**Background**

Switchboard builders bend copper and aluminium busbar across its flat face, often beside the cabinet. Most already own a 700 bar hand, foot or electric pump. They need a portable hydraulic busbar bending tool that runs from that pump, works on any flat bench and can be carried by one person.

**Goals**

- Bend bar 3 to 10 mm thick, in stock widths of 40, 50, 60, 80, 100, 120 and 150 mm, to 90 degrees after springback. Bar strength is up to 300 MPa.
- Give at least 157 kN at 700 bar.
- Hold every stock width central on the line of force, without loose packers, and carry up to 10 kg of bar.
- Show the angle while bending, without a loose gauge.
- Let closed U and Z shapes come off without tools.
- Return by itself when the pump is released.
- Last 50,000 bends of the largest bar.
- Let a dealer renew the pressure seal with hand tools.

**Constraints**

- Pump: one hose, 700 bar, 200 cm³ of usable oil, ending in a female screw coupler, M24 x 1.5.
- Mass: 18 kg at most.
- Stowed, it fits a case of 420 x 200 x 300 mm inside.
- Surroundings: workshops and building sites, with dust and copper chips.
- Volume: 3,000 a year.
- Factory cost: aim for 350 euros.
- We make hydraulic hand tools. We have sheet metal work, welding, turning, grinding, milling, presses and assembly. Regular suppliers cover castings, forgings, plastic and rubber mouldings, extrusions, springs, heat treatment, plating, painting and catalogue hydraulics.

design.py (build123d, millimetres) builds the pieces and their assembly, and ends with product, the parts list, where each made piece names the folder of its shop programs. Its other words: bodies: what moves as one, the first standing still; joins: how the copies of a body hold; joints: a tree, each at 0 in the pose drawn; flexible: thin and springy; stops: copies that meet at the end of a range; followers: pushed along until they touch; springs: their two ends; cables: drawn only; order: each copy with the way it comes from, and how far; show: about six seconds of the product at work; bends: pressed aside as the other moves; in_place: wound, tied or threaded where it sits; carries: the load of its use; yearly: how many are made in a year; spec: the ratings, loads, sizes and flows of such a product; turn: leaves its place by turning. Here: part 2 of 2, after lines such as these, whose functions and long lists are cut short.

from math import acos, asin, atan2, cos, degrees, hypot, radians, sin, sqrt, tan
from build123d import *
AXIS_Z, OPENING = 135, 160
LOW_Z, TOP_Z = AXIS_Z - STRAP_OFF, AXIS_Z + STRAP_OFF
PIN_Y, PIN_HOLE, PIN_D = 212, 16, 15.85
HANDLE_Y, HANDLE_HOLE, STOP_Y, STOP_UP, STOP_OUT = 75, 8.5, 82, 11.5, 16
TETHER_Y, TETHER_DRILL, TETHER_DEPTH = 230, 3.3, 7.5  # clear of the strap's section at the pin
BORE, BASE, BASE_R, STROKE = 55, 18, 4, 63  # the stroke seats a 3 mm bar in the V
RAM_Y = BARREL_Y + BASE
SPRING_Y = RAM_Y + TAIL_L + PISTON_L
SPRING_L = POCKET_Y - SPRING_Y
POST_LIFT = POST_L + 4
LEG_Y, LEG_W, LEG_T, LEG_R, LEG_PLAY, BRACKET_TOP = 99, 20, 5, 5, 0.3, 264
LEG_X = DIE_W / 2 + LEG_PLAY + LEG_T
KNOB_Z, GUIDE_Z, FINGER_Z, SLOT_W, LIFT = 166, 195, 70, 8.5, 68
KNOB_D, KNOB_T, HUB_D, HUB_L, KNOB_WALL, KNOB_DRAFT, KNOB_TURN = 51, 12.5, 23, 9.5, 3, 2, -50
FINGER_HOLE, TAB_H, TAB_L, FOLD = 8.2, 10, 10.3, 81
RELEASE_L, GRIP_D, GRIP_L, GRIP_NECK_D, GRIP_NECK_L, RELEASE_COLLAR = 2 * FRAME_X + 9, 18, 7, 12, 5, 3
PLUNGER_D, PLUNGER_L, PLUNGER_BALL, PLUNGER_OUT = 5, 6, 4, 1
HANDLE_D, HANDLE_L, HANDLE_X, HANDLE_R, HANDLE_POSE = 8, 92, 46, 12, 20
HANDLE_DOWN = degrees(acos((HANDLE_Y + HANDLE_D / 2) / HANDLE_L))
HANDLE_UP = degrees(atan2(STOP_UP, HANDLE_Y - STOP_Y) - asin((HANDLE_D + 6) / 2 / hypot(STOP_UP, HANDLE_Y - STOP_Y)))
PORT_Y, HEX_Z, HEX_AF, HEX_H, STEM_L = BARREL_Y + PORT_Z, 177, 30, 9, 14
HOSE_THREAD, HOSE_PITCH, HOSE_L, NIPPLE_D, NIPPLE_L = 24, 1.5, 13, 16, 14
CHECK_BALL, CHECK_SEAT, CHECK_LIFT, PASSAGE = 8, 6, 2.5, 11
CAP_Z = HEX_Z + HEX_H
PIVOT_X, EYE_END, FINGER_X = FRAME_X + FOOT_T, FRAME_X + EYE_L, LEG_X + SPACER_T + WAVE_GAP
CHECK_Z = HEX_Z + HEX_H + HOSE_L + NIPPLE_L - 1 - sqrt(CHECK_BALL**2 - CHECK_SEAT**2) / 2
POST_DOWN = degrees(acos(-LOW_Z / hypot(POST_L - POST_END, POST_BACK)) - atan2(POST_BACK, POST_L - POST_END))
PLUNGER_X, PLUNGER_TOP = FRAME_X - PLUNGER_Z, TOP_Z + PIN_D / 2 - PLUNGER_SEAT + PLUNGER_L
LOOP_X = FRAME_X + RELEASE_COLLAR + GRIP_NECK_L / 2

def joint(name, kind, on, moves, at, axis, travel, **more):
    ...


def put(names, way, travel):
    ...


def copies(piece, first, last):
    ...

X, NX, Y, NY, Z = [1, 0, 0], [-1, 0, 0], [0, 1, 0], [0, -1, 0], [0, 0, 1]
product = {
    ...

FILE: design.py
    "bodies": {
        "frame": ["Yoke-1"],
        "ram": ["Ram-1", "Piston seal-1", "Back-up ring-1", "Wear ring-1", "V die-1", "Die set screw-1", "Width scale-1", *copies("Guide screw", 1, 2)],
        "bracket": ["Bracket-1", *copies("Spacer washer", 1, 2), *copies("Wave washer", 1, 2), *copies("Finger screw, thread lock", 1, 2)],
        "near knob": ["Knob stud-1", "Star knob-1", "Spring pin-1"],
        "far knob": ["Knob stud-2", "Star knob-2", "Spring pin-2"],
        "near finger": ["Near finger-1"],
        "far finger": ["Far finger-1"],
        "post": ["Post-1"],
        "release pin": ["Release pin-1", "Ball plunger-1", "Tether loop-1"],
        "plunger ball": ["Plunger ball-1"],
        "handle": ["Handle-1", *copies("Handle eye", 1, 2)],
        "check ball": ["Coupler ball-1"],
        "cap": ["Dust cap-1"],
    },
    "joins": [
        *[[copy, "Yoke-1", "press"] for copy in ("Rod bush-1", "Wiper-1")],  # sold over size, and drawn as fitted
        ["Width scale-1", "V die-1", "glue"],
        ["Ball plunger-1", "Release pin-1", "glue"],  # retaining compound
        ["Tether loop-1", "Release pin-1", "tie"],  # closed round the neck by a crimped ferrule
        ["Cap strap-1", "Coupler-1", "press"],  # the small ring is stretched over the stem
        *[["Handle-1", f"Handle eye-{n}", "weld"] for n in (1, 2)],  # TIG, all round
        *[[f"Spring pin-{n}", f"{piece}-{n}", "press"] for n in (1, 2) for piece in ("Star knob", "Knob stud")],  # sold over size, and drawn as fitted
    ],
    "joints": [
        joint("stroke", "slide", "frame", "ram", [0, RAM_Y, AXIS_Z], Y, [0, STROKE]),
        joint("valve", "slide", "frame", "check ball", [0, PORT_Y, CHECK_Z], [0, 0, -1], [0, CHECK_LIFT], holds_by="load"),  # sprung shut inside the coupler
        joint("cap", "screw", "frame", "cap", [0, PORT_Y, CAP_Z], Z, [0, 9 * 360], pitch=HOSE_PITCH, comes_out=True),
        *[joint(f"{side} knob", "screw", "ram", f"{side} knob", [way * LEG_X, LEG_Y, KNOB_Z], [way, 0, 0], [0, 15 * 360], pitch=1.25, comes_out=True) for side, way in (("near", -1), ("far", 1))],
        joint("lift", "slide", "ram", "bracket", [0, LEG_Y, KNOB_Z], Z, [0, LIFT], after={"near knob": 180, "far knob": 180}, holds_by=["Knob stud-1", "Bracket-1"]),
        *[joint(f"{side} fold", "hinge", "bracket", f"{side} finger", [way * FINGER_X, LEG_Y, FINGER_Z], X, [0, FOLD], holds_by=[f"Wave washer-{n}", f"{side.title()} finger-1"])
          for side, way, n in (("near", -1, 1), ("far", 1, 2))],
        joint("release", "slide", "frame", "release pin", [0, PIN_Y, TOP_Z], X, [0, RELEASE_L + 2], comes_out=True, holds_by=["Plunger ball-1", "Near upper strap-1"]),
        joint("detent", "slide", "release pin", "plunger ball", [PLUNGER_X, PIN_Y, PLUNGER_TOP], Z, [-PLUNGER_OUT, 0]),
        joint("swing", "turn-slide", "frame", "post", [0, PIN_Y, LOW_Z], Z, {"slide": [0, POST_LIFT], "turn": [0, POST_DOWN]}, about=NX,
              after={"release": RELEASE_L + 2}, comes_out=True, holds_by="hand"),  # lowered until it lies on the bench, or lifted right out
        joint("carry", "hinge", "frame", "handle", [0, HANDLE_Y, TOP_Z], NX, [-HANDLE_DOWN - HANDLE_POSE, HANDLE_UP - HANDLE_POSE], holds_by=["Handle eye-1", "Near upper strap-1"]),  # pressed by the lock nut
    ],
    "stops": [{"joint": name, "at": at, "between": pair} for name, at, *pair in (
        ("stroke", 0, "Ram-1", "Barrel-1"), ("stroke", STROKE, "Ram-1", "Yoke-1"),
        ("lift", 0, "Bracket-1", "Guide screw-1"), ("lift", LIFT, "Bracket-1", "Knob stud-1"),
        ("near fold", 0, "Near finger-1", "Bracket-1"), ("near fold", FOLD, "Near finger-1", "Knob stud-1"),
        ("far fold", 0, "Far finger-1", "Bracket-1"), ("far fold", FOLD, "Far finger-1", "Knob stud-2"),
        ("release", 0, "Release pin-1", "Far upper strap-1"), ("swing.turn", 0, "Post-1", "Post stop-1"), ("swing.slide", 0, "Post-1", "Pivot pin-1"),
        ("carry", -HANDLE_DOWN - HANDLE_POSE, "Handle-1", "Yoke-1"), ("carry", HANDLE_UP - HANDLE_POSE, "Handle-1", "Handle stop-1"))],
    "followers": [{"joint": "detent", "between": ["Plunger ball-1", "Near upper strap-1", "Post-1", "Far upper strap-1"], "toward": 1}],
    "bends": [["Cap strap-1", "Dust cap-1"]],  # the big ring turns in the cap's groove and comes off with it
    "springs": [{"copy": "Return spring-1", "from": ["ram", [0, SPRING_Y, AXIS_Z]], "to": ["frame", [0, SPRING_Y + SPRING_L, AXIS_Z]]}],
    "cables": [{"d": 1, "finish": "steel", "through": [
        ["frame", [-18.5, TETHER_Y - 13, 252], [0.4, -1, 0]], ["frame", [30, 154, 263], [1, 0.5, -0.5]], ["frame", [40, 196, 238], [0, 1, -0.7]],
        ["release pin", [LOOP_X, PIN_Y, TOP_Z - GRIP_NECK_D / 2 - 6], [0, 0, 1]]]}],
    "order": [
        {"group": "piston", "steps": [{"put": ["Ram-1"]}, put(["Wear ring-1"], NY, 45), put(["Back-up ring-1"], NY, 35), put(["Piston seal-1"], NY, 35)]},
        {"group": "cylinder", "steps": [{"put": ["Barrel-1"]}, put(["@piston"], Y, 150), put(["Return spring-1"], Y, 160)]},
        *[{"group": f"knob {n}", "steps": [{"put": [f"Knob stud-{n}"]}, put([f"Star knob-{n}"], [way, 0, 0], 20),
                                            put([f"Spring pin-{n}"], [0, sin(radians(KNOB_TURN)), -way * cos(radians(KNOB_TURN))], 30)]} for n, way in ((1, -1), (2, 1))],
        {"group": "handle", "steps": [{"put": ["Handle-1"]}, put(copies("Handle eye", 1, 2), Y, 20)]},
        {"put": ["Yoke-1"]}, put(["Rod bush-1"], NY, 60), put(["Wiper-1"], Y, 10), put(["@cylinder"], NY, 90), put(["Barrel set screw-1"], X, 15),
        put(["Cap strap-1"], Z, 20), put(["Coupler-1", "Coupler ball-1"], Z, 60), put(["Dust cap-1"], Z, 35),  # the big ring is stretched over the cap's bead last
        put(["V die-1"], Y, 25), put(["Die set screw-1"], X, 25), put(["Width scale-1"], X, 10),
        put(["Lower strap-1", "Near upper strap-1"], NX, 40), put(["Lower strap-2", "Far upper strap-1"], X, 40),
        put(["Post stop-1"], X, 50), put(["Near foot-1"], NX, 30), put(["Far foot-1"], X, 30), put(copies("Head washer", 1, 4), NX, 50), put(copies("Frame bolt", 1, 4), NX, 115),
        put(["Pivot pin-1"], X, 100), put(["Circlip-1"], NY, 25), put(["Post-1"], Z, POST_LIFT),
        put(["Release pin-1"], X, 60), put(["Ball plunger-1", "Plunger ball-1"], Z, 20), {"put": ["Tether loop-1"], "in_place": "tied"},
        put(copies("Washer", 1, 4), X, 50), put(copies("Nut", 1, 4), X, 50),  # tightened only now, while post and pins line the straps up
        put(["Tether lug-1"], Z, 10), put(["Tether screw-1"], Z, 10),
        put(["Bracket-1"], Z, 200), put(["Guide screw-1", "@knob 1"], NX, 25), put(["Guide screw-2", "@knob 2"], X, 25),
        *[put([copy], way, 15) for n, side, way in ((1, "Near", NX), (2, "Far", X)) for copy in (f"Spacer washer-{n}", f"Wave washer-{n}", f"{side} finger-1", f"Finger screw, thread lock-{n}")],
        put(["@handle"], Z, 50), put(["Handle bolt-1"], NX, 105), put(["Lock nut-1"], X, 20), put(["Handle stop-1"], NX, 15),
    ],
    "show": [
        {"move": {"near knob": 180, "far knob": 180}, "seconds": 0.4}, {"move": {"lift": 35}, "seconds": 0.7}, {"move": {"near knob": 0, "far knob": 0}, "seconds": 0.4},
        {"move": {"stroke": STROKE}, "seconds": 1.8}, {"move": {"stroke": 0}, "seconds": 1},
        {"move": {"release": RELEASE_L + 2}, "seconds": 0.7}, {"move": {"swing.slide": POST_LIFT}, "seconds": 1.2},
    ],
    "carries": [{"on": ["Near finger-1", "Far finger-1"], "newtons": 100}],
    "spec": {
        "size": [None, 368, None], "grams": 18500,
        "work": [{"drive": "stroke", "by": "fluid", "out": "stroke", "travel": STROKE, "newtons": 157000, "rated": 166000}],
        "loads": [{"in": "Barrel-1", "bar": 700}, {"joint": "stroke", "newtons": 157000}],
        "flows": [{"of": "hydraulic oil", "bar": 700, "in": [0, PORT_Y, CAP_Z + HOSE_L + NIPPLE_L + 1], "out": [0, RAM_Y + 8, AXIS_Z + 21], "open": {"valve": CHECK_LIFT}, "shut": {"valve": 0}, "bore": 4}],
        "mates": [["Barrel-1", "Rc3/8 port"], ["Coupler-1", "M24x1.5"]],
    },
}
